**Kick-off: hot-swap drive tray, 2.5 inch NVMe in a 3.5 inch server bay**

Our server customer has 3.5 inch bays and wants 2.5 inch NVMe drives in them. Technicians swap drives from the front aisle while the server runs. We need a tray that carries one drive to the bay's own socket.

**Use**
- Fit and remove the drive, and swap the tray, without tools. A screwdriver may be used only to block removal.
- Drives to SFF-8201, 69.6 to 70.1 mm wide, 7 to 15 mm high, up to 200 g.
- Finger force to load a drive: 30 N at most. Hand force to plug the tray: 25 N. Force to unlock it: 10 N.
- The socket takes up to 60 N. Draw the tray home over the last 4 mm, and push it out over the first 4 mm.
- Hold the drive under a 20 g shock.
- Pass cooling air for 25 W at a 15 K rise.
- Show two backplane LEDs at the front.
- Drive to chassis: under 1 ohm. Non-metallic structural parts: V-0.
- Empty mass: 200 g at most.

**Bay, measured from the plugged drive's right side, plug end and base**
- Left wall 105.8 mm to the left; right wall 5.5 mm to the right.
- Left wall's front edge 167.1 mm ahead of the plug end. A window starts 3 mm behind that edge, is at least 5 mm long, and spans 1 to 8 mm above the base.
- Left guide rib: starts 10 mm behind the wall's front edge, 1.5 mm deep, 3.5 to 19.5 mm above the base.
- Bay pitch 27.2 mm. Closed tray: at most 15 mm ahead of the wall's edge.
- LEDs 2.4 mm right of the drive, 12.1 and 17.7 mm above its base, 2 mm behind the plug end.

**Business**
100,000 a year, mid-priced; cost counts on every piece. We mould, press, machine and assemble, and buy castings, extrusions, wire forms, plating, rubber and fasteners.

The designer's answer:

Positions are in mm: x across, y back, z up. The plugged drive's right side is at x 50.8, its plug end at y 147.1 and its base at z 3.

## What the aisle and the socket demand

1. **Three forces set the mechanisms.** The socket takes 60 N but the hand may give only 25 N, so plugging needs leverage. A 200 g drive at 20 g pulls with 0.2 × 9.81 × 20 = 39 N. Loading may take 30 N of finger force, which limits any spring that holds the drive.

2. **The drive sits to the right.** Its socket position is fixed, which leaves about 31 mm free between its left side and the tray's left flange. The moving clamp goes there.

## Holding a drive without screws

3. **Two fixed pegs and two moving pegs use the drive's side holes.** They are 76.6 apart and 3 above the base. Screws would need a tool. Sprung arms folded down from the carrier's own sheet would save pieces, but they have at most 21 mm of height. Bending 0.8 steel by only 2 mm over that length gives 1.5 × 200,000 × 0.8 × 2 / 21² = 1,090 MPa, far beyond mild steel. I use a rigid clip on a hinge pin, with separate springs.

4. **The clip swings 23 degrees.** Fully pressed, it leaves 71.0 between the peg tips, so a 70.1 drive passes. The fixed pegs enter 2 mm and the moving cones about 1.5 mm. Each cone's upper side lies level when seated, so the drive's weight does not slide off it.

5. **Two torsion springs close the clip.** Each has 1.2 wire, a 5.0 mean diameter and about 10.4 turns. At 69 degrees of preload, one gives 190,000 × 1.2⁴ × 1.204 / (64 × 5 × 10.4) = 143 N mm. The pair gives about 290 N mm, or 290 / 13.2 = 22 N sideways at the pegs. The pad is 15 mm from the hinge, so pressing starts at 19 N and ends near 25 N.

6. **The carrier is 0.8 galvanised steel.** Steel takes the constant clamp load without creep and is part of the earth path. A raised step on the left makes room for the clip. A stop tab stands 100.5 from the plug end, just ahead of the drive, and is to take the plugging thrust. On withdrawal, 60 N on the two fixed pegs alone is 30 / (π × 1.1²) = 8 MPa in shear.

## Drawing the plug home and pushing it out

7. **One lever spans about four fifths of the face.** Its nose reaches 8.8 from the pivot and its handle end 79.8, a ratio of 9. The socket's 60 N becomes 7 N at the hand. I estimate 10 to 13 N more to push the latch aside, so about 20 N in all. A half-length lever has a ratio of 4.5 and would need 13 + 13 = 26 N, over the limit.

8. **The nose and a heel work on the bay's left wall.** The nose bears on the window's front edge and draws the tray in up to about 5 mm. On opening, the heel pushes on the wall's front edge and moves the tray out about 4.9 mm. At 55 degrees the nose meets a post in the bezel, and the lever becomes the pull handle.

9. **A rocking button latches the lever.** Its hook overlaps the lever's tooth by 1.7. The normal to their contact face runs through the button's pivot, so pulling the lever does not open the latch. The hook lies 12.1 from the pivot and lets go after about 8 degrees of the button's 13.

10. **A slotted turn lock sits in the lever.** A quarter turn puts its blade across the slit in the button's fork and blocks the button. An O-ring holds the setting by friction.

## Sliding, light, earth and air

11. **The rails are moulded, with stainless liners.** Folded steel channels would earth well, but the right side must also enclose two light pipes and bring its screw pads flush. A moulding does both in one piece. The left rail's ledges run above and below the bay's guide rib.

12. **Thin spring strip makes the contacts.** Two tongues on each 0.2 liner touch the bay. Eleven fingers under the shield press on the tray below. The earth path runs from drive to pegs, adapter, liners and shield, and on to the bay.

13. **Air enters through 30 vents, 5.3 square.** Behind them the shield has 48 holes of 5 mm, though the bezel covers most of the lowest row. The drive needs 25 / (1.2 × 1,005 × 15) = 0.0014 m³/s. Through about 780 mm² of vents that is 1.8 m/s.

## Making 100,000 a year

- **Bezel, rails and button:** moulded PC-ABS V0. Most deep walls have draft along their pull. Slides form the bezel's underside and sides, and the button's cup.
- **Lever and turn lock:** moulded PBT-GF30 V0, for stiffness at the nose and blade.
- **Light pipes:** clear PC from a polished mould, with the gate on a side tab away from the optical ends.
- **Adapter and clip:** progressive dies, in 0.8 galvanised DX51D and 1.0 stainless 304. Inside bends are one thickness. The adapter's extruded collars have 1.8 of M3 thread.
- **Shield and liners:** progressive dies in 0.2 stainless 301, with generous bend radii because the strip is hard.
- **Pegs, hinge pin and lever pin:** cold headed. The pegs are zinc plated; the hinge pin's ring groove is turned.
- **Springs:** coiled wire.
- **Label:** die-cut polyester.
- **Bought:** four M3 × 5 screws with locking patches, two 2.6 × 8 screws for plastic, a 3 × 10 dowel, two E-clips and an O-ring.

## Order of assembly

1. Put the button spring and button into the bezel, and press in the dowel from below.
2. Fit the O-ring to the lock, and the lock, its E-clip and the lever spring to the lever.
3. Set the lever in the bezel, press its pin in from above, and slide on the shield. The shield's top leaf covers the pin's head.
4. Press the fixed pegs into the adapter, and stake the moving pegs into the clip.
5. Hold the clip springs on a slave pin, add the clip, push the hinge pin through and snap on its E-clip. Stick on the label.
6. Lay the light pipes and right liner in the right rail, and screw the rail to the adapter.
7. Slide this group onto the bezel from behind, and drive the right bezel screw.
8. Add the left liner and rail, and drive the last three screws.

## Check against the brief

| Target | Verdict |
|---|---|
| No tools to swap | Met; only the turn lock uses a screwdriver |
| Drives 69.6 to 70.1 wide, 7 to 15 high | Met: 71.0 between the open pegs, and 15.0 from the drive's base to the dimples |
| Loading at 30 N | Met by calculation: 25 N at full press, on the pad's edge |
| Plugging at 25 N | To be tested; estimate 20 N |
| Unlocking at 10 N | To be tested; estimate 4 to 5 N |
| 4 mm in and out | Met: about 5 and 4.9 |
| 20 g shock | Downward met by calculation: 23 N on the moving pegs opens the clip, about 23 g. Sideways missed: 22 / 1.96 = 11 g. Upward and fore and aft are still to be worked out before release |
| Air for 25 W at 15 K | To be tested |
| Two LEDs at the front | Met: one pipe each; brightness to be tested |
| Under 1 ohm | To be tested |
| V-0 structural parts | Not shown yet: V0 grades are chosen, but each must be rated V-0 at the thinnest wall of its parts |
| 200 g empty | Met: 180 g |
| Bay width | Met: rigid parts clear the left wall by 0.3 and the right by 0.2 |
| Window in the left wall | Met: the closed nose is 4.2 long in the 5, and clears it above and below by 0.6 or more |
| Left guide rib | Met: the ledges' bumps clear it by 0.4 above and 0.5 below |
| 27.2 pitch | Met: rigid height 25.6; the fingers flex 0.4 |
| 15 mm ahead of the wall | Met: about 11 |
| 100,000 a year, mid-priced | Processes suit the volume; not costed, and every piece must be priced before tooling is ordered |

**Trade-offs and weak spots**
- The clip has no latch, so a dropped tray can lose its drive. Holding 20 g sideways needs 39 × 13.2 = 515 N mm, which means 34 N at the pad before it even moves. This one can't stay: before release, the adapter needs a finger-worked catch that blocks the clip behind a seated drive of any width, with loading still within 30 N. A loaded tray must then keep its drive at 20 g sideways. The model doesn't have this catch yet.
- Two dimples support a 15 mm drive while it is loaded. A thinner drive must be held level by hand.
- A 7 mm drive meets the stop tab only near its end. Alone, the tab would see 60 × 7.9 / (14 × 0.8² / 6) = 320 MPa, which can bend mild steel for good. The fixed pegs have play in their M3 holes, so their share can't be relied on. The tab must be widened or ribbed until it carries the 60 N alone, and then tested; the model still has the plain tab.

design.py (build123d, millimetres) builds the pieces and their assembly, and ends with product, the parts list, where each made piece names the folder of its shop programs. Part 1 of 2:

FILE: design.py
"""Tool-less hot-swap tray for a 2.5 inch NVMe drive in a 3.5 inch bay.
x runs across from the middle of the adapter, y back from the rear of the shield, z up from the tips of its fingers."""
from math import cos, radians, sin, tan

from build123d import *


# 3.5 inch drive (SFF-8301), for which the bay and its socket are laid out
HALF = 101.6 / 2
PLUG_Y, BASE_Z = 147.1, 3
SCREW_YS = (PLUG_Y - 28.5 - 101.6, PLUG_Y - 28.5)
SPARE_Y, SCREW_Z = SCREW_YS[1] - 41.6, BASE_Z + 6.35
# 2.5 inch drive (SFF-8201); its base, plug end and right side are flush with the larger drive's, so both plugs lie alike (SFF-8223, SFF-8323)
DRIVE_W, DRIVE_L, DRIVE_H = 69.85, 100.45, 15
PEG_YS, PEG_Z = (PLUG_Y - 90.6, PLUG_Y - 14), BASE_Z + 3

# Sheet is bent at an inside radius of one thickness; a corner is (u, v) or (u, v, radius)
T, TAB_ROOT, TAB_R = 0.8, 2.5, 2
FOIL, FOIL_R = 0.2, 1.2  # spring strip, and its tightest bend
DRAFT, DEEP_DRAFT, WALL = 1, 0.6, 1.6

# Outer faces of the adapter's flanges, inner faces of the rails and sides of the bezel's body; side -1 is the left, 1 the right
FLANGE_X = {-1: -HALF, 1: HALF + T}
RAIL_X = {side: x + side * FOIL for side, x in FLANGE_X.items()}
BODY_X = {side: x - side * FOIL for side, x in FLANGE_X.items()}

# Adapter
ADAPTER_L, STEP_X, STEP_Z = 141.2, -23.4, 27
SEATS, SEAT_D, SEAT_H = [(-18.3, 47.8), (-18.3, 135)], 1.5, 0.7  # two dimples hold the drive's holes level with the moving pegs
ROOF_Z = BASE_Z + DRIVE_H + SEAT_H
FLOOR_Z = ROOF_Z + T
LEFT_FLANGE_Z, RIGHT_FLANGE_Z = 13.2, 12.2
LEFT_LUGS = [(y, SCREW_Z - 4) for y in (*SCREW_YS, SPARE_Y)]
RIGHT_LUGS = [*((y, SCREW_Z - 3.6) for y in SCREW_YS), *((y, PEG_Z - 2.8) for y in PEG_YS)]  # lugs for screws and fixed pegs
LUG_W = 9
WINDOW = [(-17.3, 49, 3), (4, 49, 6), (18, 54, 6), (42, 54, 3), (42, 130, 3), (-17.3, 130, 3),
          (-17.3, 109, 2), (-20, 106, 2), (-20, 85, 2), (-17.3, 82, 2)]
SLOT_YS, SLOT_X, SLOT_Z = ((41, 59), (74, 112)), 49.4, 16.6
STOP_XS, STOP_Y, STOP_END_Z = (8.3, 22.3), PLUG_Y - DRIVE_L - 0.05 - T / 2, 5.5
STOP_WINDOW = (6.3, 24, STOP_Y - 15, STOP_Y + 1.9)
EAR_XS, EAR_END_Z, EAR_WINDOW = (-37, -26.7), 15.4, (-39.5, -25.5, 45.1, 76.5)
EAR_YS = (47, 74.6, ADAPTER_L + 1.5 * T)
BEAD_W, BEAD_H = 2, 0.6
BEADS = [((-13.8, 137), (45.2, 137)), ((45.2, 53), (45.2, 117)), ((27, 50.6), (41.3, 50.6))]  # the angled bead is broken at its corner
COLLAR_H, THREAD_D = 1, 3  # collars tapped M3, which the screws engage by three pitches or more
LABEL_AT, LABEL_SIZE = (8.2, 10), (40, 10, 0.1)

# Hinge pin; its head and its E-clip hold the clip's front cheek against the front ear
HINGE_X, HINGE_Z, HINGE_D, HINGE_HOLE = -30.5, 19.2, 3, 3.2
HINGE_Y, HINGE_L, HINGE_HEAD, HINGE_POINT = EAR_YS[0] - T / 2, 99, (5, 1), 2
CLIP_T, CLIP_PLAY, HINGE_RING = 1, 0.1, (2.3, 6, 0.6)
GROOVE_AT, GROOVE_W = T + CLIP_PLAY + CLIP_T, 0.7

# Clip, about its hinge: u along its plate toward the drive, and v up. Its plate slopes up to a drive, a little more when empty
CLIP_LEAN, CLIP_BITE, CLIP_OPEN = 10, 4, 23
REST_LEAN = CLIP_LEAN + CLIP_BITE


def on_clip(x, z, lean):
    """(u, v) of the point that lies at (x, z) from the hinge while the clip leans so."""
    return tuple(Vector(x, z).rotate(Axis.Z, -lean))[:2]


PLATE_V, PLATE_US, CHEEK_YS = -5.7, (-10, 2.7), (HINGE_Y + T + CLIP_PLAY + CLIP_T / 2, 140.6)
CHEEK_V = PLATE_V + 1.5 * CLIP_T
HEEL = [(*on_clip(x, STEP_Z - T - HINGE_Z - z, REST_LEAN - CLIP_OPEN), 1) for x, z in ((-13, 3), (-13, 0), (-10, 0))]
TOE = [(*on_clip(x, ROOF_Z - HINGE_Z, REST_LEAN), 0.8) for x in (5.2, 10)]
CHEEK = [(PLATE_US[0], CHEEK_V), (PLATE_US[0], CHEEK_V + 1), *HEEL, (-3, 3.7, 2), (2.8, 4, 2.5), *TOE, (9, -5.4, 0.8), (PLATE_US[1], CHEEK_V)]
CHEEK_SECTION = [(CHEEK_YS[0], CHEEK_V + 0.5), (CHEEK_YS[0], PLATE_V), (CHEEK_YS[1], PLATE_V), (CHEEK_YS[1], CHEEK_V + 0.5)]
ARM_U, ARM_L, ARM_W, ARM_LEAN, ARM_RELIEF = 3.9, 13, 9, 15, 2
ARM = [(0, PLATE_V), (ARM_U, PLATE_V), tuple(Vector(ARM_U, PLATE_V) + Vector(0, -ARM_L).rotate(Axis.Z, ARM_LEAN))[:2]]
LIP_U, LIP_YS = 8.2, (PEG_YS[0] + ARM_W / 2 + ARM_RELIEF, PEG_YS[1] - ARM_W / 2 - ARM_RELIEF)
LIP = [(PLATE_US[1], LIP_YS[0]), (LIP_U, LIP_YS[0], 1), (LIP_U, LIP_YS[1], 1), (PLATE_US[1], LIP_YS[1])]
RELIEFS = [(PLATE_US[1], LIP_YS[0] - ARM_RELIEF / 2), (PLATE_US[1], LIP_YS[1] + ARM_RELIEF / 2)]
WING_U, WING_YS, GUSSET, CURL_R, CURL = -15, (85, 115), 3, 1.2, 210
GUIDE_U, GUIDE_L, GUIDE_GAP, GUIDE_H, GUIDE_YS = -9, 6, 1.7, 1.9, (92, 110)
CLIP_SPRING, CLIP_LEGS, CLIP_PRELOAD = dict(wire=1.2, radius=2.5, pitch=1.25, coils=10), (15, 10), 69

# Pegs, for the M3 side holes of SFF-8201. A moving peg's cone has its arm's lean for a half angle: its top lies level, and its underside follows the arc on which it enters
PEG_D, PEG_L, PEG_HEAD, PEG_HOLE = 2.2, 2, (3.6, 0.6), 2.15
CONE_D, CONE_TIP, CONE_DEPTH = 3.2, 0.5, 2
APEX_U, APEX_V = on_clip(HALF - DRIVE_W + CONE_DEPTH - HINGE_X, PEG_Z + PEG_D / 2 - HINGE_Z, CLIP_LEAN)
CONE_OUT, CONE_UP = on_clip(APEX_U - ARM_U, APEX_V - PLATE_V, ARM_LEAN)
TAIL_D, TAIL_HOLE, TAIL_HEAD = 2, 2.1, 3.1

# Rails and liners; their outer faces have the server maker's own sizes
RAIL_T, RAIL_ZS, RIGHT_RAIL_Z = 2, (4.3, 24.6), 3.4
LEDGE_T, LEDGE_OUT, LEDGE_END = 1.2, 1.7, 140
BUMP_YS, BUMP_R, BUMP_H = [8 + 42 * k for k in range(4)], 3, 0.5
SEAM_YS, NOTCH, EAR_TOP, RIGHT_END = (-10.3, -15), (-7.3, 12.9), 26.8, 141.5
LEFT_RAIL = [(SEAM_YS[0], NOTCH[1]), NOTCH, (NOTCH[0], RAIL_ZS[0]), (147, RAIL_ZS[0], 4), (147, RAIL_ZS[1] - 4, 2), (LEDGE_END, RAIL_ZS[1]),
             (0, RAIL_ZS[1]), (0, EAR_TOP, 0.4), (SEAM_YS[0], EAR_TOP)]
RIGHT_RAIL = [(SEAM_YS[1], 2.4), (0, 2.4, 0.5), (0, RIGHT_RAIL_Z), (RIGHT_END, RIGHT_RAIL_Z, 4), (RIGHT_END, RAIL_ZS[1], 2), (SEAM_YS[1], RAIL_ZS[1])]
HOUSING_X, HOUSING_Z, RIDGE_X, PAD_D = 56, 12.2, 53.5, 8
LINER_ZS, RIGHT_LINER_Z, KEY_YS, KEY_Z = (4.9, 23.2), 4, (116, 123), 5.7
LEFT_LINER = [(SEAM_YS[0] + 0.2, NOTCH[1] + 0.2, 1), (0, NOTCH[1] + 0.2, 1), (0, LINER_ZS[0], 1), (144.5, LINER_ZS[0], 5),
              (144.5, LINER_ZS[1], 2), (SEAM_YS[0] + 0.2, LINER_ZS[1], 1)]
PEG_ROOM = PEG_HEAD[0] / 2 + 0.3
LINER_NOTCHES = sorted([(*KEY_YS, KEY_Z), *((y - PEG_ROOM, y + PEG_ROOM, PEG_Z + PEG_ROOM) for y in PEG_YS)])
RIGHT_LINER = [(-8, RIGHT_LINER_Z, 1), *((y, z, 0.3) for y0, y1, top in LINER_NOTCHES for y, z in ((y0, RIGHT_LINER_Z), (y0, top), (y1, top), (y1, RIGHT_LINER_Z))),
               (144.5, RIGHT_LINER_Z, 5), (144.5, LINER_ZS[1], 2), (-8, LINER_ZS[1], 1)]
LINER_WINDOWS, LINER_WINDOW = [(66, 20.2), (119, 20.2)], (7.5, 2.4)
LINER_RIBS, RIB_Z, RIB_W, RIB_H = [(42, 59), (75, 112)], 20.7, 1.4, 0.2
LEFT_TONGUES, RIGHT_TONGUES = [(31.5, 16.5), (100.8, 16.5)], [(30.3, 8.6), (99.6, 8.6)]
TONGUE_WINDOW, TONGUE_CUT, TONGUE_W, TONGUE_R = (15.4, 4.8), (14.4, 4.8), 3.9, 3
LEFT_TONGUE = [(7.7, 0), (6.4, 0), (-3.3, 3), (-5.8, 1.4)]  # along the rail from the window's middle, and outward
RIGHT_TONGUE = [(7.7, 0), (6.4, 0), (-2.4, 5.6), (-4.9, 3.5)]  # its crest stands proud of the housing, and its tip lies inside the window
LEFT_FIXING, LEFT_STUD = (-6.5, 20), (-3.5, 14.8)
RIGHT_FIXING = (-4.5, 7.7)
STUD_D, STUD_L, COLLAR_HOLE = 2.2, 2, THREAD_D + T + 0.5
ADAPTER_SCREW, BEZEL_SCREW, SINK = dict(d=3, head=5.5, rim=0.4, length=5), dict(d=2.6, head=5.2, rim=0.2, length=8), 0.1
SPOT_FACE = (6.6, 0.25)

# Light pipes, each with a larger lens in the bezel
LENS_X, LENS_Y, LENS_D, PIPE_ZS, PIPE_YS = 52, -22.5, 3, (15.1, 20.7), (-25.9, 148)
PIPE_X, PIPE_D, PIPE_KEY_Y, PIPE_KEY = 53.2, 2.5, -11, (3, 3.8)
GATE_TAB = (PIPE_X - LENS_X + LENS_D / 2, PIPE_KEY[0], 2)  # on the key, ahead of the liner and flush with the lens; the gate on its end stands free

# Bezel
BEZEL_XS, BEZEL_ZS, REAR_Y = (RAIL_X[-1] - RAIL_T, 56.1), (2.2, 27.4), -FOIL_R
FRONT = [(BEZEL_XS[0], -24.7, 5), (-39, -30, 55), (-12, -31.2, 200), (38, -25.4, 200), (BEZEL_XS[1], -25.8, 0.8)]
FRONT_Y, FRONT_T = -31, 2.4
VENT, VENT_R, VENT_PITCH, VENT_COUNT, VENT_AT = 5.3, 1.6, (6.4, 7), (15, 2), (-1.4, 19.2)
LEVER_SLOT_ZS, BACK_Y, RECESS_Y, LIP_CHAMFER = (3.35, 10.9), -2.4, -20.5, 0.4
ROOM_XS, ROOM_ZS = (-42.8, 54.7), (12.7, 25.8)
BOSS_D, BOSS_L, PILOT_D = 5.6, 6.2, 2.2
TIE_RIBS = [(-27, -21.5), (-5, -21.5)]  # they tie the slot's floor to its roof

# Shield
SHIELD_TOP, SHIELD_KINK_Y, SHIELD_SLOPE, SHIELD_LIP_Z, WEB_X = 27.6, -15.5, 4, 25.6, 49
LEAF = [(BODY_X[-1], 0), (BODY_X[-1], -18.5, 2), (1.4, -26.3, 300), (53.3, -18.5, 2), (53.3, 0)]
FINGER_COUNT, FINGER_GAP, FINGER_ROOT_Y = 11, 3, -3
FINGER = [(-18, 1), (-15, FOIL / 2), (FINGER_ROOT_Y - 1, BEZEL_ZS[0] - FOIL / 2)]
SHIELD_SECTION = [*FINGER, (-FOIL / 2, BEZEL_ZS[0] - FOIL / 2), (-FOIL / 2, SHIELD_TOP - FOIL / 2),
                  (SHIELD_KINK_Y, SHIELD_TOP - FOIL / 2), (SHIELD_KINK_Y - 8, SHIELD_TOP - FOIL / 2 - 8 * tan(radians(SHIELD_SLOPE)))]
SHIELD_EAR_W, MESH, MESH_R, MESH_PITCH, MESH_COUNT, MESH_AT = 6, 5, 0.5, (5.7, 5.7), (16, 3), (0, 17.3)

# Lever and its lock
LEVER_X, LEVER_Y, LEVER_ZS, LEVER_OPEN = -47.5, -16, (3.8, 10.4), 55
LEVER_OVER = 0.35  # degrees past the latch, so that the hook always drops in
MID_Z = sum(LEVER_ZS) / 2
PIVOT_D, PIVOT_L, PIVOT_CHAMFER, PIVOT_HOLE, PIVOT_SEAT = 3, 10, 0.3, 3.2, 2.92  # the button's pivot is a dowel pin (ISO 2338), tight in the slot's floor and roof
PIN_L, PIN_HEAD, PIN_TOP, PIN_KNURL, PIN_SEAT = 23.8, (4.6, 0.8), 26.2, 3, 2.98
HUB_R, HUB_Z, HUB_X, PAD_Z = 4.6, 4.7, -40.2, 4.5
# The bay's left wall lies at x -55: the nose draws on a window's edge at y -17, and the heel pushes on the wall's front edge at y -20
NOSE_X, NOSE_YS = -56.3, (-17, -12.8)
LEVER_HEEL = [(-52.4, NOSE_YS[0], 0.8), (-51.2, -20, 1), (-53.5, -22.9, 0.8), (-51.3, -24, 2)]
OPEN_STOP = [tuple(Vector(LEVER_X, LEVER_Y) + Vector(-along, NOSE_YS[1] - LEVER_Y).rotate(Axis.Z, -LEVER_OPEN))[:2] for along in (12, 4.3)]
POST_Y, POST_X = OPEN_STOP[1][1], -38
TIP_X, TIP_YS, NOTCH_X, TOOTH_X, LOCK_SEAT_Y = 32.3, (-28, -25.4), 28.1, 30.3, -18.5
CLOSED_STOP, LATCH_Y, LATCH_RAKE, LEAD_IN = (16, -22.4), -21, 12, (1.6, 1)


def latch_face(x, back=0):
    """Tooth and hook meet on a face whose normal runs through the button's pivot, so that a pull on the lever does not open it."""
    return x, LATCH_Y - (x - NOTCH_X) * tan(radians(LATCH_RAKE)) + back


LEVER = [(NOSE_X, NOSE_YS[0], 0.6), *LEVER_HEEL, (-45, -23.5, 1), (-45, -27.8, 0.5), (-39, -30.3, 30), (-12, -31.6, 200),
         (21, TIP_YS[0], 60), (TIP_X, TIP_YS[0]), (TIP_X, TIP_YS[1]), (NOTCH_X, TIP_YS[1]), latch_face(NOTCH_X), latch_face(TOOTH_X), latch_face(TOOTH_X, 0.8),
         (NOTCH_X, LOCK_SEAT_Y), (21.3, LOCK_SEAT_Y, 1), (20, CLOSED_STOP[1], 1), (12, CLOSED_STOP[1], 20), (-12, -24.8, 100), (-30, -23.5, 8),
         (-45.5, LEVER_Y + HUB_R, 3), (-49.5, LEVER_Y + HUB_R, 2), (-51.3, NOSE_YS[1], 1), (NOSE_X, NOSE_YS[1], 1.5)]
LEVER_CORE = [(-43.4, -21.5), (-43.4, -26.7), (-38.6, -28.7), (-12, -30, 100), (19.5, -26.5), (19.5, -24), (12, -24), (-12, -26.4, 100), (-30.7, -25.1, 6), (-35.2, -21.5)]
LEVER_RIB_XS, FIELD_XS, FIELD_DEPTH = (-26, -14, -2, 9), (-41, -12.5), 0.15
LEVER_SPRING, LEVER_LEGS, LEVER_PRELOAD = dict(wire=0.5, radius=2.1, pitch=0.55, coils=4), (3, 20), 72
NEST_R, NEST_ZS = 2.8, (6, 9.1)
LOCK_X, LOCK_HEAD, LOCK_D, LOCK_GROOVE, LOCK_BLADE, LOCK_SLOT = 25, (4.6, 1.8), 2.6, 1.9, (4.3, 1.2, 2.4), (0.9, 0.8)
O_RING, O_RING_ROOM, LOCK_RING_T, LOCK_END_Y = (2.5, 1), (4.2, 1.3), 0.5, -14.3
O_RING_Y = TIP_YS[0] + LOCK_HEAD[1] + 0.2
LUG_Y, LOCK_LUG, LOCK_TURN, LOCK_RAMP = O_RING_Y + O_RING_ROOM[1], (1.8, 1.8, 2.5), 90, 0.6

# Button
BUTTON_X, BUTTON_Y, BUTTON_HUB, BUTTON_TURN = 32, -9.5, 3.2, 13
HOOK_XS, BUTTON_SIDE_X, SPRING_SEAT_Y, CUP_Y = (28.6, 30.9), 41.3, -14, TIP_YS[1] + 0.9
HOOK_TIP, HOOK_RAMP, RAMP_Y = latch_face(HOOK_XS[0], -0.8), 30, CUP_Y + 0.2  # the closing lever's tooth rides up this ramp, whose angle is taken from its way in
FORK_X, FORK_YS, FORK_SLIT = 23.6, (LOCK_END_Y + 0.35, -9.9), (2.6, 2.4)
BUTTON = [(31.2, -28), (44.7, -31, 0.4), (BUTTON_SIDE_X, -25.3, 2), (BUTTON_SIDE_X, SPRING_SEAT_Y, 0.5), (BUTTON_X + BUTTON_HUB, SPRING_SEAT_Y, 0.6),
          (BUTTON_X + BUTTON_HUB, BUTTON_Y + BUTTON_HUB, 2.5), (BUTTON_X - BUTTON_HUB, BUTTON_Y + BUTTON_HUB, 2.5), (BUTTON_X - BUTTON_HUB, FORK_YS[1], 0.6),
          (FORK_X, FORK_YS[1], 0.3), (FORK_X, FORK_YS[0], 0.3), (HOOK_XS[1], FORK_YS[0], 0.8),
          latch_face(HOOK_XS[1]), latch_face(HOOK_XS[0]), HOOK_TIP, (HOOK_TIP[0] + (HOOK_TIP[1] - RAMP_Y) * tan(radians(HOOK_RAMP)), RAMP_Y), (31.2, RAMP_Y)]
BUTTON_CORE = [(34.3, -27, 0.5), (41.5, -28.6, 0.4), (39.7, -25.5, 1), (39.7, -15.6, 0.5), (32.6, -15.6, 0.5), (32.6, -21.6, 1), (34.3, -23.4, 1)]
COIL_X, COIL_D, COIL_WIRE, SPIGOT = 38.4, 4.4, 0.5, (3, 2.5)
CHAMBER_X = BUTTON_X + (BUTTON_SIDE_X - BUTTON_X) / cos(radians(BUTTON_TURN)) + (BUTTON_Y - RECESS_Y) * tan(radians(BUTTON_TURN))


def outline(corners):
    with BuildSketch() as face:
        Polygon(*[c[:2] for c in corners], align=None)
        for u, v, *radius in corners:
            if radius:
                fillet(face.vertices().sort_by_distance((u, v, 0))[0], radius[0])
    return face.sketch


def box_corners(u0, u1, v0, v1, *radius):
    return [(u0, v0, *radius), (u1, v0, *radius), (u1, v1, *radius), (u0, v1, *radius)]


def bent(points, t, radius=None):
    """The section of a sheet whose middle line runs through the points."""
    with BuildSketch() as section:
        with BuildLine():
            FilletPolyline(*points, radius=(radius or t) + t / 2)
        trace(line_width=t)
    return section.sketch


def prism(face, plane, amount, taper=0):
    """The face extruded from the plane; a taper narrows it on the way."""
    with BuildPart() as part:
        with BuildSketch(plane):
            add(face)
        extrude(amount=amount)
        if taper:
            draft(part.faces() - part.faces().filter_by(plane), plane, taper if amount > 0 else -taper)
    return part.part


def across(x):
    return Plane.YZ.offset(x)


def facing(y):
    return Plane.XZ.offset(-y)


def level(z):
    return Plane.XY.offset(z)


def bore(plane, spots, d, depth):
    with BuildPart() as holes:
        with BuildSketch(plane):
            with Locations(*spots):
                Circle(d / 2)
        extrude(amount=depth)
    return holes.part


def turned(profile):
    """A round piece about z, from its (radius, z) corners."""
    with BuildPart() as part:
        with BuildSketch(Plane.XZ):
            add(outline(profile))
        revolve(axis=Axis.Z)
    return part.part


def tab_section(y, root, top, end):
    """A tab bent down at y from a plate whose upper face is at top; root is the side (1 or -1) where the plate lies."""
    return [(y + TAB_ROOT * root, top - T / 2), (y, top - T / 2), (y, end)]


STOP_TAB = tab_section(STOP_Y, 1, FLOOR_Z, STOP_END_Z)
EAR_TABS = [tab_section(y, root, STEP_Z, EAR_END_Z) for y, root in zip(EAR_YS, (-1, 1, -1))]


def tab(xs, section):
    with BuildPart() as part:
        add(prism(bent(section, T), across(xs[0]), xs[1] - xs[0]))
        fillet(part.edges().filter_by(Axis.Y).group_by(Axis.Z)[0], TAB_R)
    return part.part


def flange_edge(z, lugs):
    """The free edge of a flange as (y, z) corners, front to rear."""
    edge = [(0, z, 1)]
    for y, low in sorted(lugs):
        edge += [(y - LUG_W / 2, z, 1), (y - LUG_W / 2, low, 2), (y + LUG_W / 2, low, 2), (y + LUG_W / 2, z, 1)]
    return edge + [(ADAPTER_L, z, 1)]

ADAPTER_SECTION = [(T / 2 - HALF, LEFT_FLANGE_Z + 2), (T / 2 - HALF, STEP_Z - T / 2), (STEP_X, STEP_Z - T / 2),
                   (STEP_X, FLOOR_Z - T / 2), (HALF + T / 2, FLOOR_Z - T / 2), (HALF + T / 2, RIGHT_FLANGE_Z + 2)]


def emboss(plane, face, h):
    """A rib or dimple pressed up from the plane; face is its outline at the foot."""
    with BuildPart() as form:
        with BuildSketch(plane):
            add(face)
        extrude(amount=h, taper=45)
    return form.part


def ribs(lines, width):
    with BuildSketch() as feet:
        for start, end in lines:
            SlotCenterPoint((Vector(start) + Vector(end)) / 2, end, width)
    return feet.sketch


def make_adapter():
    with BuildPart() as adapter:
        add(prism(bent(ADAPTER_SECTION, T), facing(ADAPTER_L), ADAPTER_L))
        for x, z, lugs in ((-HALF, LEFT_FLANGE_Z, LEFT_LUGS), (HALF, RIGHT_FLANGE_Z, RIGHT_LUGS)):
            add(prism(outline([(0, z + 2), *flange_edge(z, lugs), (ADAPTER_L, z + 2)]), across(x), T))
        for window in (WINDOW, box_corners(*STOP_WINDOW, 0.5)):
            add(prism(outline(window), level(ROOF_Z), T), mode=Mode.SUBTRACT)
        add(prism(outline(box_corners(*EAR_WINDOW, 0.5)), level(STEP_Z), -T), mode=Mode.SUBTRACT)
        for ys in SLOT_YS:
            add(prism(outline(box_corners(SLOT_X, HALF + 2, *ys, 0.5)), level(SLOT_Z), 4), mode=Mode.SUBTRACT)
        add(tab(STOP_XS, STOP_TAB))
        for ear in EAR_TABS:
            add(tab(EAR_XS, ear))
        add(bore(facing(0), [(HINGE_X, HINGE_Z)], HINGE_HOLE, -PLUG_Y), mode=Mode.SUBTRACT)
        for z, mode in ((FLOOR_Z, Mode.ADD), (ROOF_Z, Mode.SUBTRACT)):
            add(emboss(level(z), ribs(BEADS, BEAD_W + 2 * BEAD_H), BEAD_H), mode=mode)
        for z, mode in ((ROOF_Z, Mode.ADD), (FLOOR_Z, Mode.SUBTRACT)):
            with Locations(*[(x, y, z) for x, y in SEATS]):
                Cone(SEAT_D / 2, SEAT_D / 2 + SEAT_H, SEAT_H, align=(Align.CENTER, Align.CENTER, Align.MAX), mode=mode)
        # Tapped collars; those on the right point outward, away from the drive
        screws = [(y, SCREW_Z) for y in SCREW_YS]
        for x in FLANGE_X[-1] + T, FLANGE_X[1]:
            add(bore(across(x), screws, THREAD_D + T, COLLAR_H))
        add(bore(across(-HALF), screws, THREAD_D, 2 * HALF + T + COLLAR_H), mode=Mode.SUBTRACT)
        add(bore(across(HALF), [(y, PEG_Z) for y in PEG_YS], PEG_HOLE, T), mode=Mode.SUBTRACT)
    return adapter.part


def make_label():
    with BuildPart() as label:
        with BuildSketch():
            RectangleRounded(*LABEL_SIZE[:2], 1)
        extrude(amount=LABEL_SIZE[2])
    return label.part


def wing(end):
    """The clip's finger pad, as (u, y) corners."""
    root, (front, rear) = PLATE_US[0], WING_YS
    return [(root, rear + GUSSET), (root - GUSSET, rear, 3), (end, rear), (end, front), (root - GUSSET, front, 3), (root, front - GUSSET)]


def peg_seat(y):
    """Where a moving peg's shoulder lies on its arm."""
    return Location((ARM_U, y, PLATE_V), (0, -ARM_LEAN, 0)) * Location((CLIP_T / 2, 0, CONE_UP), (0, 90, 0))


def make_clip():
    """The toes of its cheeks meet the adapter's floor when it is empty, and their heels meet the step when it is pressed."""
    t = CLIP_T
    with BuildPart() as clip:
        for y in PEG_YS:
            add(prism(bent(ARM, t), facing(y + ARM_W / 2), ARM_W))
        fillet(clip.edges().filter_by(Axis.Y, reverse=True).group_by(Axis.Z)[0], TAB_R)
        add(prism(bent(CHEEK_SECTION, t), across(PLATE_US[0]), PLATE_US[1] - PLATE_US[0]))
        add(prism(outline(LIP + wing(WING_U)), level(PLATE_V - t / 2), t))
        add(bore(level(PLATE_V - t), RELIEFS, ARM_RELIEF, 2 * t), mode=Mode.SUBTRACT)
        for y in CHEEK_YS:
            add(prism(outline(CHEEK), facing(y + t / 2), t))
        add(bore(facing(0), [(0, 0)], HINGE_HOLE, -PLUG_Y), mode=Mode.SUBTRACT)
        with BuildSketch(facing(WING_YS[1])):
            with BuildLine():
                JernArc((WING_U, PLATE_V), (-1, 0), CURL_R + t / 2, CURL)
            trace(line_width=t)
        extrude(amount=WING_YS[1] - WING_YS[0])
        # Two lips guide each spring's leg
        with Locations(*[(GUIDE_U, y, PLATE_V + t / 2) for y in GUIDE_YS]):
            with GridLocations(0, GUIDE_GAP + 2 * t + GUIDE_H, 1, 2):
                Box(GUIDE_L, GUIDE_H, 3 * t, mode=Mode.SUBTRACT)
            with GridLocations(0, GUIDE_GAP + t, 1, 2):
                Box(GUIDE_L, t, GUIDE_H, align=(Align.CENTER, Align.CENTER, Align.MIN))
        with Locations(*[peg_seat(y) for y in PEG_YS]):
            add(turned([*peened_tail(TAIL_HOLE), (0, 0)]), mode=Mode.SUBTRACT)
    return clip.part


# A fixed peg is pressed through the flange from outside, knurled under its head, and the rail backs the head; z = 0 is the flange's outer face
FIXED_PEG = [(0, -PEG_HEAD[1]), (PEG_HEAD[0] / 2, -PEG_HEAD[1], 0.2), (PEG_HEAD[0] / 2, 0), (PEG_D / 2, 0), (PEG_D / 2, T + PEG_L - 0.7),
             (PEG_D / 2 - 0.7, T + PEG_L), (0, T + PEG_L)]
# A moving peg's shoulder is at z = 0
CONE_ZS = [CONE_OUT - CLIP_T / 2 - d / 2 / tan(radians(CLIP_LEAN + ARM_LEAN)) for d in (CONE_D, CONE_TIP)]
MOVING_PEG = [(CONE_D / 2, 0), (CONE_D / 2, CONE_ZS[0]), (CONE_TIP / 2, CONE_ZS[1], 0.2), (0, CONE_ZS[1])]


def peened_tail(d):
    return [(0, -CLIP_T), (TAIL_HEAD / 2, -CLIP_T), (d / 2, (TAIL_HEAD - d) / 2 - CLIP_T), (d / 2, 0)]


def make_fixed_peg():
    return turned(FIXED_PEG)


def make_moving_peg():
    return turned(peened_tail(TAIL_D) + MOVING_PEG)


def headed_pin(d, length, head, point):
    """Its head bears at z = 0, and its point leads it through the holes."""
    return [(0, -head[1]), (head[0] / 2, -head[1], 0.3), (head[0] / 2, 0), (d / 2, 0), (d / 2, length - point), (d / 2 - point / 2, length), (0, length)]


HINGE_PIN, LEVER_PIN = headed_pin(HINGE_D, HINGE_L, HINGE_HEAD, HINGE_POINT), headed_pin(PIVOT_D, PIN_L, PIN_HEAD, 0.4)


def make_hinge_pin():
    with BuildPart() as pin:
        add(turned(HINGE_PIN))
        add(turned(box_corners(HINGE_RING[0] / 2, HINGE_D, GROOVE_AT, GROOVE_AT + GROOVE_W)), mode=Mode.SUBTRACT)
    return pin.part


def make_lever_pin():
    return turned(LEVER_PIN)


def leg(reach, angle, wire, radius, **_):
    """The length at which a leg, at that angle to a wall, touches the wall."""
    return (reach - (radius + wire / 2) * cos(radians(angle))) / sin(radians(angle))


CLIP_SPRING_FORM = dict(CLIP_SPRING, turn=180 - sum(CLIP_LEGS) - REST_LEAN, first=leg(STEP_Z - T - HINGE_Z, CLIP_LEGS[0], **CLIP_SPRING),
                        last=leg(-PLATE_V - CLIP_T / 2, CLIP_LEGS[1], **CLIP_SPRING))
LEVER_SPRING_FORM = dict(LEVER_SPRING, turn=180 - sum(LEVER_LEGS), first=leg(NEST_R, LEVER_LEGS[0], **LEVER_SPRING),
                         last=leg(POST_Y - LEVER_Y, LEVER_LEGS[1], **LEVER_SPRING))


def torsion_spring(wire, radius, pitch, coils, turn, first, last):
    with BuildPart() as spring:
        with BuildLine():
            coil = Helix(pitch, pitch * (coils + turn / 360), radius)
        with BuildSketch(Plane(coil @ 0, z_dir=coil % 0)):
            Circle(wire / 2)
        sweep(is_frenet=True)
        start, end = spring.faces().filter_by(GeomType.PLANE).sort_by(Axis.Z)
        extrude(start, first, dir=(0, -1, 0))
        extrude(end, last, dir=Vector(0, 1).rotate(Axis.Z, turn))
    return spring.part


def leg_tips(radius, pitch, coils, turn, first, last, **_):
    return Vector(radius, -first), Vector(radius, last, pitch * (coils + turn / 360)).rotate(Axis.Z, turn)


def make_clip_spring():
    return torsion_spring(**CLIP_SPRING_FORM)


def make_lever_spring():
    return torsion_spring(**LEVER_SPRING_FORM)


def make_button_spring():
    return turned(box_corners(COIL_D / 2 - COIL_WIRE, COIL_D / 2, 0, BACK_Y - SPRING_SEAT_Y))


def countersink(d, head, rim, **_):
    """The seat and clearance hole of a screw that lies SINK under the face at z = 0."""
    mouth, hole, cone = head / 2 + 0.2, d / 2 + 0.2, 0.2 - SINK - rim
    return turned([(0, 0), (mouth, 0), (mouth, cone), (hole, cone + hole - mouth), (hole, -5), (0, -5)])


def rail_holes(side, fixing, tongues, screw_x):
    """Windows for the liner's tongues, and the screw holes."""
    outer = RAIL_X[side] + side * RAIL_T
    with BuildPart() as holes:
        with BuildSketch(across(RAIL_X[side])):
            with Locations(*tongues):
                RectangleRounded(*TONGUE_WINDOW, 1.2)
        extrude(amount=screw_x - RAIL_X[side], taper=-DRAFT)
        with Locations(*[Location((screw_x, y, SCREW_Z), (0, side * 90, 0)) for y in (*SCREW_YS, SPARE_Y)]):
            add(countersink(**ADAPTER_SCREW))
        add(bore(across(outer), [fixing], SPOT_FACE[0], -side * SPOT_FACE[1]))
        with Locations(Location((outer - side * SPOT_FACE[1], *fixing), (0, side * 90, 0))):
            add(countersink(**BEZEL_SCREW))
    return holes.part


def make_left_rail():
    low, high = RAIL_ZS[0] + LEDGE_T, RAIL_ZS[1] - LEDGE_T
    inner = RAIL_X[-1]
    edge_x = inner - RAIL_T - LEDGE_OUT
    with BuildPart() as rail:
        add(prism(outline(LEFT_RAIL), across(inner), -RAIL_T, DRAFT))
        for ys, zs, bump_z in (((NOTCH[0], LEDGE_END), (RAIL_ZS[0], low), low - BUMP_R + BUMP_H), ((0, LEDGE_END), (high, RAIL_ZS[1]), high + BUMP_R - BUMP_H)):
            add(prism(outline(box_corners(*ys, *zs)), across(inner), -RAIL_T - LEDGE_OUT, DRAFT))
            with BuildSketch(across(inner - RAIL_T)):
                with Locations(*[(y, bump_z) for y in BUMP_YS]):
                    Circle(BUMP_R)
                add(outline(box_corners(*ys, low - 0.5, high + 0.5)), mode=Mode.INTERSECT)
            extrude(amount=-LEDGE_OUT)
        # Lead-ins at the ends of the ledges
        add(prism(outline([(edge_x, NOTCH[0]), (edge_x + 1, NOTCH[0]), (edge_x, NOTCH[0] + 1)]), level(0), EAR_TOP), mode=Mode.SUBTRACT)
        add(prism(outline([(edge_x, LEDGE_END - 2), (edge_x + LEDGE_OUT, LEDGE_END), (edge_x, LEDGE_END)]), level(0), EAR_TOP), mode=Mode.SUBTRACT)
        add(rail_holes(-1, LEFT_FIXING, LEFT_TONGUES, inner - RAIL_T), mode=Mode.SUBTRACT)
        add(bore(across(inner), [LEFT_STUD], STUD_D, STUD_L))
    return rail.part


def inner_hollows():
    """In the right rail: the light pipes' grooves, the pocket for their keys, and room for the adapter's collars and the pegs' heads."""
    groove, (along, up), inner = PIPE_D + 0.2, [size / 2 + 0.1 for size in PIPE_KEY], across(RAIL_X[1])
    with BuildPart() as grooves:
        with BuildSketch(facing(SEAM_YS[1])):
            with Locations(*[(PIPE_X - groove / 2, z) for z in PIPE_ZS]):
                SlotOverall(2 * groove, groove)
        extrude(amount=SEAM_YS[1] - PIPE_YS[1])
        add(prism(outline(box_corners(PIPE_KEY_Y - along, PIPE_KEY_Y + along, PIPE_ZS[0] - up, PIPE_ZS[1] + up)), inner, PIPE_X + groove / 2 - RAIL_X[1]))
        add(bore(inner, [(y, SCREW_Z) for y in SCREW_YS], COLLAR_HOLE, COLLAR_H))
        add(bore(inner, [(y, PEG_Z) for y in PEG_YS], 2 * PEG_ROOM, PEG_HEAD[1] - FOIL))
    return grooves.part


def make_right_rail():
    # The outer side, with its housing for the light pipes and the pads that lie flush with it
    inner, outer = RAIL_X[1], RAIL_X[1] + RAIL_T
    with BuildPart() as rail:
        add(prism(outline(RIGHT_RAIL), across(inner), RAIL_T, DRAFT))
        add(prism(outline(RIGHT_RAIL) - outline(box_corners(-20, 150, 0, HOUSING_Z)), across(inner), HOUSING_X - inner, DRAFT))
        add(prism(outline([(RIDGE_X, RAIL_ZS[1]), (HOUSING_X, RAIL_ZS[1] - 2.8), (HOUSING_X, RAIL_ZS[1])]), facing(0), -150), mode=Mode.SUBTRACT)
        add(prism(outline(box_corners(SEAM_YS[1] + 0.1, 0, RAIL_ZS[1] - 1, EAR_TOP, 0.4)), across(RIDGE_X + 0.2), HOUSING_X - RIDGE_X - 0.2, DRAFT))
        with BuildSketch(across(outer)):
            with Locations(*[(y, SCREW_Z) for y in (*SCREW_YS, SPARE_Y)]):
                Circle(PAD_D / 2)
            with Locations(*RIGHT_TONGUES):
                RectangleRounded(*(size + 2.8 for size in TONGUE_WINDOW), 2.6)
            # The front screw's pad runs into that of its tongue
            add(outline(box_corners(SCREW_YS[0], RIGHT_TONGUES[0][0], SCREW_Z - PAD_D / 2, SCREW_Z + PAD_D / 2)))
        extrude(amount=HOUSING_X - outer)
        add(inner_hollows(), mode=Mode.SUBTRACT)
        add(rail_holes(1, RIGHT_FIXING, RIGHT_TONGUES, HOUSING_X), mode=Mode.SUBTRACT)
        # A lip above the liner, and a key below it
        add(prism(outline(box_corners(0, RIGHT_END - 2, LINER_ZS[1] + 0.2, RAIL_ZS[1])), across(inner), -T))
        add(prism(outline(box_corners(KEY_YS[0] + 0.2, KEY_YS[1] - 0.2, RIGHT_RAIL_Z + 0.2, KEY_Z - 0.2)), across(inner), -FOIL))
    return rail.part


def liner_holes(side):
    """(y, z, diameter) of a liner's round holes."""
    fixing = LEFT_FIXING if side < 0 else RIGHT_FIXING
    screws = [(y, SCREW_Z, THREAD_D + 0.6 if side < 0 else COLLAR_HOLE) for y in (*SCREW_YS, SPARE_Y)]
    return [*screws, (*fixing, BEZEL_SCREW["d"] + 0.3), *[(*LEFT_STUD, STUD_D + 0.3)] * (side < 0)]


def liner(side, shape, tongue, tongues, windows):
    """Stainless strip between rail and adapter; its tongues reach through the rail to earth on the bay."""
    middle = FLANGE_X[side] + side * FOIL / 2
    with BuildPart() as strip:
        with BuildSketch(across(FLANGE_X[side])):
            add(outline(shape))
            with Locations(*tongues):
                RectangleRounded(*TONGUE_CUT, 0.3, mode=Mode.SUBTRACT)
            for y, z in windows:
                with Locations((y, z)):
                    RectangleRounded(*LINER_WINDOW, 0.3, mode=Mode.SUBTRACT)
            for y, z, d in liner_holes(side):
                with Locations((y, z)):
                    Circle(d / 2, mode=Mode.SUBTRACT)
        extrude(amount=side * FOIL)
        for y, z in tongues:
            add(prism(bent([(middle + side * out, y + along) for along, out in tongue], FOIL, TONGUE_R), level(z - TONGUE_W / 2), TONGUE_W))
    return strip.part


def make_left_liner():
    return liner(-1, LEFT_LINER, LEFT_TONGUE, LEFT_TONGUES, [])


def make_right_liner():
    feet = ribs([[(y, RIB_Z) for y in ys] for ys in LINER_RIBS], RIB_W + 2 * RIB_H)
    with BuildPart() as strip:
        add(liner(1, RIGHT_LINER, RIGHT_TONGUE, RIGHT_TONGUES, LINER_WINDOWS))
        for x, mode in ((FLANGE_X[1], Mode.ADD), (RAIL_X[1], Mode.SUBTRACT)):
            add(emboss(across(x), feet, -RIB_H), mode=mode)
    return strip.part


def make_light_pipe():
    """Along y; its key lies in a pocket of the right rail, and it swerves inward to its lens."""
    lens = (LENS_X - PIPE_X, 0)
    with BuildPart() as pipe:
        for y, spot, d in ((SEAM_YS[1], (0, 0), PIPE_D), (LENS_Y, lens, LENS_D)):
            with BuildSketch(facing(y)):
                with Locations(spot):
                    Circle(d / 2)
        loft()
        add(bore(facing(PIPE_YS[1]), [(0, 0)], PIPE_D, PIPE_YS[1] - SEAM_YS[1]))
        add(bore(facing(LENS_Y), [lens], LENS_D, LENS_Y - PIPE_YS[0]))
        with Locations((0, PIPE_KEY_Y)):
            Box(PIPE_D + 0.1, *PIPE_KEY)
            Box(*GATE_TAB, align=(Align.MAX, Align.CENTER, Align.CENTER))
    return pipe.part


def grid(middle, pitch, count):
    return [(middle[0] + p.position.X, middle[1] + p.position.Y) for p in GridLocations(*pitch, *count).local_locations]

def vents():
    """The first column runs on as two tubes, which carry the left screw's boss."""
    pin = prism(outline(box_corners(-VENT / 2, VENT / 2, -VENT / 2, VENT / 2, VENT_R)), facing(FRONT_Y), FRONT_Y - LEFT_FIXING[0], DEEP_DRAFT)
    with BuildPart() as pins:
        with Locations(*[(x, 0, z) for x, z in grid(VENT_AT, VENT_PITCH, VENT_COUNT)]):
            add(pin)
    return pins.part


def stop_rib(x, y):
    """A rib from the back wall of the lever's slot, which ends at (x, y)."""
    root = 0.6 + tan(radians(DEEP_DRAFT)) * (BACK_Y - y)
    return prism(outline([(x - 0.6, y), (x + 0.6, y), (x + root, BACK_Y), (x - root, BACK_Y)]), level(BEZEL_ZS[0]), ROOM_ZS[0])


def pivot_pad():
    """Doubles the slot's floor round the lever's pin, back to the wall."""
    x0, x1, front = LEVER_X - HUB_R, LEVER_X + HUB_R, LEVER_Y - HUB_R
    flare = tan(radians(DEEP_DRAFT)) * (BACK_Y - front)
    with BuildPart() as pad:
        add(prism(outline([(x0, front, HUB_R - 0.2), (x1, front, HUB_R - 0.2), (x1 + flare, BACK_Y), (x0 - flare, BACK_Y)]), level(BEZEL_ZS[0]), HUB_Z))
        split(bisect_by=Plane((0, LEVER_Y, PAD_Z), z_dir=(0, -tan(radians(DEEP_DRAFT)), 1)), keep=Keep.BOTTOM)
    return pad.part


def lever_slot():
    """The room of lever and button, with the stops of both and the seats of their springs."""
    flare = tan(radians(DEEP_DRAFT)) * (BACK_Y - RECESS_Y)
    with BuildPart() as slot:
        add(prism(outline(box_corners(-60, 60, *LEVER_SLOT_ZS)), facing(FRONT_Y), FRONT_Y - BACK_Y, DEEP_DRAFT))
        add(prism(outline([(CHAMBER_X, RECESS_Y), (61, RECESS_Y), (61, BACK_Y), (CHAMBER_X - flare, BACK_Y)]), level(0), ROOM_ZS[0]), mode=Mode.SUBTRACT)
        for x, y in ((CLOSED_STOP[0], CLOSED_STOP[1] + (CLOSED_STOP[0] - LEVER_X) * sin(radians(LEVER_OVER))), (FORK_X + 1.2, FORK_YS[1]), *TIE_RIBS):
            add(stop_rib(x, y), mode=Mode.SUBTRACT)
        # A post behind the pivot ties floor to roof, stops the open lever's nose and takes the spring's leg
        add(prism(outline([*OPEN_STOP, (POST_X, POST_Y), (POST_X + flare, BACK_Y), (OPEN_STOP[0][0], BACK_Y)]), level(0), ROOM_ZS[0]), mode=Mode.SUBTRACT)
        add(pivot_pad(), mode=Mode.SUBTRACT)
        add(bore(facing(BACK_Y), [(COIL_X, MID_Z)], *SPIGOT), mode=Mode.SUBTRACT)
    return slot.part


def bezel_room():
    """The hollows behind the grille and in the post, and the recesses on top for the shield and for the head of the lever's pin."""
    rear, (low, high), head = facing(REAR_Y), ROOM_ZS, PIN_HEAD[0] / 2 + 0.3
    with BuildPart() as room:
        add(prism(outline(box_corners(*ROOM_XS, low, high)), rear, REAR_Y - FRONT_Y, DEEP_DRAFT))
        add(prism(outline([*[(x, y + FRONT_T, r) for x, y, r in FRONT], (BEZEL_XS[1], 0), (BEZEL_XS[0], 0)]), level(0), 30), mode=Mode.INTERSECT)
        add(prism(outline(box_corners(ROOM_XS[0], 60, low, 30)), rear, REAR_Y - SEAM_YS[1], DEEP_DRAFT))
        add(prism(outline(box_corners(BODY_X[-1] + 1.2, 0, low, 30)), rear, REAR_Y - LEFT_FIXING[0], DEEP_DRAFT))
        add(prism(outline(box_corners(OPEN_STOP[1][0], POST_X - WALL, PAD_Z, low - WALL, 0.8)), rear, REAR_Y - POST_Y - 2, DEEP_DRAFT))
        add(prism(outline(box_corners(LEVER_X - head, LEVER_X + head, PIN_TOP, 30)), facing(LEVER_Y - head), LEVER_Y - head - REAR_Y, -DEEP_DRAFT))
        with BuildSketch(Plane((0, 0, EAR_TOP - 0.25), x_dir=(1, 0, 0), z_dir=(0, tan(radians(DEEP_DRAFT)), 1))):
            offset(outline(LEAF), 0.3)
            add(outline(box_corners(-60, 60, SEAM_YS[1], 1)))
        extrude(amount=3)
    return room.part


def bezel_underside():
    """The pockets round the right screw's boss, and the seats of both pins."""
    xs, under = (CHAMBER_X + WALL, BODY_X[1] - WALL), level(BEZEL_ZS[0])
    with BuildPart() as pockets:
        add(prism(outline([(xs[0], RECESS_Y + WALL), (BEZEL_XS[1] - WALL, RECESS_Y + WALL), (BEZEL_XS[1] - WALL, SEAM_YS[1] - WALL), (xs[1], SEAM_YS[1] - WALL),
                           (xs[1], RIGHT_FIXING[0] - BOSS_D / 2), (xs[0], RIGHT_FIXING[0] - BOSS_D / 2)]), under, 8.5, DRAFT))
        add(prism(outline(box_corners(*xs, RIGHT_FIXING[0] - BOSS_D, BACK_Y)), under, RIGHT_FIXING[1] - BOSS_D / 2 - BEZEL_ZS[0], DRAFT))
        # Six crush flats grip the button's pivot, and the corners between them take what it displaces
        with BuildSketch(under) as seat:
            with Locations((BUTTON_X, BUTTON_Y)):
                RegularPolygon(PIVOT_SEAT / 2, 6, major_radius=False)
            fillet(seat.vertices(), 0.5)
        extrude(amount=PIVOT_L)
        add(bore(under, [(BUTTON_X, BUTTON_Y)], PIVOT_D - 1, PIVOT_L + 2))
        add(bore(under, [(LEVER_X, LEVER_Y)], PIN_SEAT, PIN_TOP - BEZEL_ZS[0]))
    return pockets.part


def bezel_side_holes(side):
    face = across(BODY_X[side])
    pilot = bore(face, [LEFT_FIXING if side < 0 else RIGHT_FIXING], PILOT_D, -side * (BOSS_L + 0.6))
    return pilot + bore(face, [LEFT_STUD], STUD_D + 0.2, STUD_L) if side < 0 else pilot


def make_bezel():
    left, right = BODY_X.values()
    with BuildPart() as bezel:
        add(prism(outline([*FRONT, (BEZEL_XS[1], SEAM_YS[1]), (right, SEAM_YS[1]), (right, REAR_Y), (left, REAR_Y),
                           (left, SEAM_YS[0]), (BEZEL_XS[0], SEAM_YS[0])]), level(BEZEL_ZS[0]), 26))
        split(bisect_by=Plane((0, SEAM_YS[1], BEZEL_ZS[1]), z_dir=(0, -tan(radians(DEEP_DRAFT)), 1)), keep=Keep.BOTTOM)
        fillet(bezel.faces().sort_by(Axis.Z)[-1].edges().filter_by_position(Axis.Y, FRONT_Y, SEAM_YS[1] - 1), 0.5)
        add(lever_slot(), mode=Mode.SUBTRACT)
        # Both lips of the slot lead the lever in
        chamfer(bezel.edges(Select.LAST).filter_by_position(Axis.Y, FRONT_Y - 1, RECESS_Y - 4).filter_by(lambda edge: edge.bounding_box().size.Z < 0.5), LIP_CHAMFER)
        for hollow in (bezel_room(), vents(), bezel_underside()):
            add(hollow, mode=Mode.SUBTRACT)
        add(bore(facing(FRONT_Y), [(LENS_X, z) for z in PIPE_ZS], LENS_D + 0.4, -10), mode=Mode.SUBTRACT)
        add(bore(across(left), [LEFT_FIXING], BOSS_D, BOSS_L))
        for side in (-1, 1):
            add(bezel_side_holes(side), mode=Mode.SUBTRACT)
    return bezel.part


def comb():
    """(x, y) corners of the comb that the earthing fingers are cut to, left to right."""
    pitch, tip, half = (2 * WEB_X + FINGER_GAP) / FINGER_COUNT, FINGER[0][0], FINGER_GAP / 2
    middles = [(k - FINGER_COUNT / 2) * pitch for k in range(1, FINGER_COUNT)]
    return [c for x in middles for c in ((x - half, tip), (x - half, FINGER_ROOT_Y, 0.5), (x + half, FINGER_ROOT_Y, 0.5), (x + half, tip))]


def shield_ear(side, y):
    return [(side * WEB_X, -FOIL / 2), (BODY_X[side] + side * FOIL / 2, -FOIL / 2), (BODY_X[side] + side * FOIL / 2, y)]


def make_shield():
    fingers = [(-WEB_X, 0), (-WEB_X, FINGER[0][0]), *comb(), (WEB_X, FINGER[0][0]), (WEB_X, 0)]
    with BuildPart() as shield:
        add(prism(bent(SHIELD_SECTION, FOIL, FOIL_R), across(-60), 120))
        add(prism(outline(fingers), level(SHIELD_LIP_Z), -30) + prism(outline(LEAF), level(SHIELD_LIP_Z), 5), mode=Mode.INTERSECT)
        with BuildSketch(facing(0)):
            with Locations(*grid(MESH_AT, MESH_PITCH, MESH_COUNT)):
                RectangleRounded(MESH, MESH, MESH_R)
        extrude(amount=FOIL, mode=Mode.SUBTRACT)
        # Ears, clamped by the bezel's screws
        for side, (y, z) in ((-1, LEFT_FIXING), (1, RIGHT_FIXING)):
            x = BODY_X[side] + side * FOIL / 2
            add(prism(bent(shield_ear(side, y), FOIL, FOIL_R), level(z - SHIELD_EAR_W / 2), SHIELD_EAR_W))
            add(prism(outline([(y, z - SHIELD_EAR_W / 2), (y, z + SHIELD_EAR_W / 2), (y - 3, z + SHIELD_EAR_W / 2, 2), (y - 3, z - SHIELD_EAR_W / 2, 2)]), across(x - FOIL / 2), FOIL))
            add(bore(across(x - FOIL), [(y, z)], BEZEL_SCREW["d"] + 0.3, 2 * FOIL), mode=Mode.SUBTRACT)
    return shield.part


def lock_bore():
    """Steps for the lock's head and its O-ring, a quarter circle whose walls stop its lug, and a keyhole that passes its blade."""
    front, half, lug = facing(FRONT_Y), [size / 2 + 0.15 for size in LOCK_BLADE[:2]], LOCK_LUG[1] / 2
    with BuildPart() as hole:
        add(bore(front, [(LOCK_X, MID_Z)], O_RING_ROOM[0], FRONT_Y - LUG_Y - LOCK_LUG[2] - 0.4))
        add(prism(outline(box_corners(LOCK_X - lug, TIP_X, 0, MID_Z + lug)), front, FRONT_Y), mode=Mode.INTERSECT)
        for d, y in ((LOCK_HEAD[0] + 0.3, O_RING_Y), (O_RING_ROOM[0], LUG_Y), (LOCK_D + 0.2, LOCK_SEAT_Y + 0.5)):
            add(bore(front, [(LOCK_X, MID_Z)], d, FRONT_Y - y))
        add(prism(outline(box_corners(LOCK_X - half[0], LOCK_X + half[0], MID_Z - half[1], MID_Z + half[1])), facing(LOCK_SEAT_Y + 0.5), LOCK_SEAT_Y + 0.5 - O_RING_Y, -DEEP_DRAFT))
    return hole.part


def spring_nest():
    """A slot through the hub, open to the rear: it shuts the spring in, and leaves the bore a land above and a land below."""
    x, y = LEVER_X - NEST_R, LEVER_Y - NEST_R
    with BuildPart() as nest:
        add(prism(outline(box_corners(x, -30, *NEST_ZS)), facing(y), y, -DEEP_DRAFT))
        add(prism(outline([(x, y, NEST_R - 0.4), (-25, y), (-25, 0), (x - 1, 0)]), level(0), 12), mode=Mode.INTERSECT)
    return nest.part


def under_hub():
    """The hub is raised over the bezel's pad."""
    return prism(outline(box_corners(-60, HUB_X, -24.5, 0)), level(0), HUB_Z, DRAFT)


def lead_in(z, way):
    """A chamfer behind the lock, which lifts a drooping lever over the slot's lip; way is 1 at the lower edge and -1 at the upper."""
    return prism(outline([(LOCK_SEAT_Y - LEAD_IN[0], z), (LOCK_SEAT_Y, z), (LOCK_SEAT_Y, z + way * LEAD_IN[1])]), across(CLOSED_STOP[0]), TIP_X - CLOSED_STOP[0])


def make_lever():
    low, high = LEVER_ZS
    body = prism(outline(LEVER), level(low), high - low, DEEP_DRAFT)
    with BuildPart() as lever:
        add(body)
        # A shallow field for the bay's label
        add(prism(outline(box_corners(*FIELD_XS, -35, -28)), level(low), high - low, -DRAFT) - Pos(0, FIELD_DEPTH) * body, mode=Mode.SUBTRACT)
        # Cored from below, between ribs
        with BuildSketch(mode=Mode.PRIVATE) as pockets:
            add(outline(LEVER_CORE))
            with Locations(*[(x, FRONT_Y) for x in LEVER_RIB_XS]):
                Rectangle(1.2, 30, mode=Mode.SUBTRACT)
        for pocket in pockets.faces():
            add(prism(pocket, level(low), high - low - WALL, DRAFT), mode=Mode.SUBTRACT)
        for hollow in (under_hub(), spring_nest(), lead_in(low, 1), lead_in(high, -1), lock_bore()):
            add(hollow, mode=Mode.SUBTRACT)
        add(bore(level(low), [(LEVER_X, LEVER_Y)], PIVOT_HOLE, high - low), mode=Mode.SUBTRACT)
        # Round tip
        with BuildSketch(facing(TIP_YS[1] + 1)):
            add(outline(box_corners(TIP_X - (high - low) / 2, TIP_X + 1, 0, 12)))
            with Locations((TIP_X - (high - low) / 2 - 0.1, MID_Z)):
                Circle((high - low) / 2, mode=Mode.SUBTRACT)
        extrude(amount=5, mode=Mode.SUBTRACT)
    return lever.part


def make_lock():
    """Along z from its face. Turned upright, its blade stands before the button's fork, so that the button cannot be pressed."""
    shank, groove = LOCK_END_Y - LOCK_BLADE[2] - TIP_YS[0], LOCK_SEAT_Y - TIP_YS[0]
    with BuildPart() as lock:
        add(turned([(0, 0), (LOCK_HEAD[0] / 2, 0, 0.3), (LOCK_HEAD[0] / 2, LOCK_HEAD[1]), (LOCK_D / 2, LOCK_HEAD[1]), (LOCK_D / 2, shank), (0, shank)]))
        add(turned(box_corners(LOCK_GROOVE / 2, LOCK_D, groove, groove + LOCK_RING_T + 0.1)), mode=Mode.SUBTRACT)
        Box(2 * LOCK_HEAD[0], LOCK_SLOT[0], 2 * LOCK_SLOT[1], mode=Mode.SUBTRACT)
        with Locations((0, 0, LUG_Y + 0.1 - TIP_YS[0])):
            Box(*LOCK_LUG, align=(Align.MIN, Align.CENTER, Align.MIN))
        with Locations((0, 0, shank + LOCK_BLADE[2] / 2)):
            Box(*LOCK_BLADE)
        # A ramp on each wing's leading edge climbs out of the fork's slit while the screwdriver presses the lever in
        side, end = LOCK_BLADE[1] / 2, shank + LOCK_BLADE[2]
        with PolarLocations(0, 2):
            add(prism(outline([(side - LOCK_RAMP, end), (side, end - LOCK_RAMP), (side, end)]), across(side), LOCK_BLADE[0]), mode=Mode.SUBTRACT)
    return lock.part
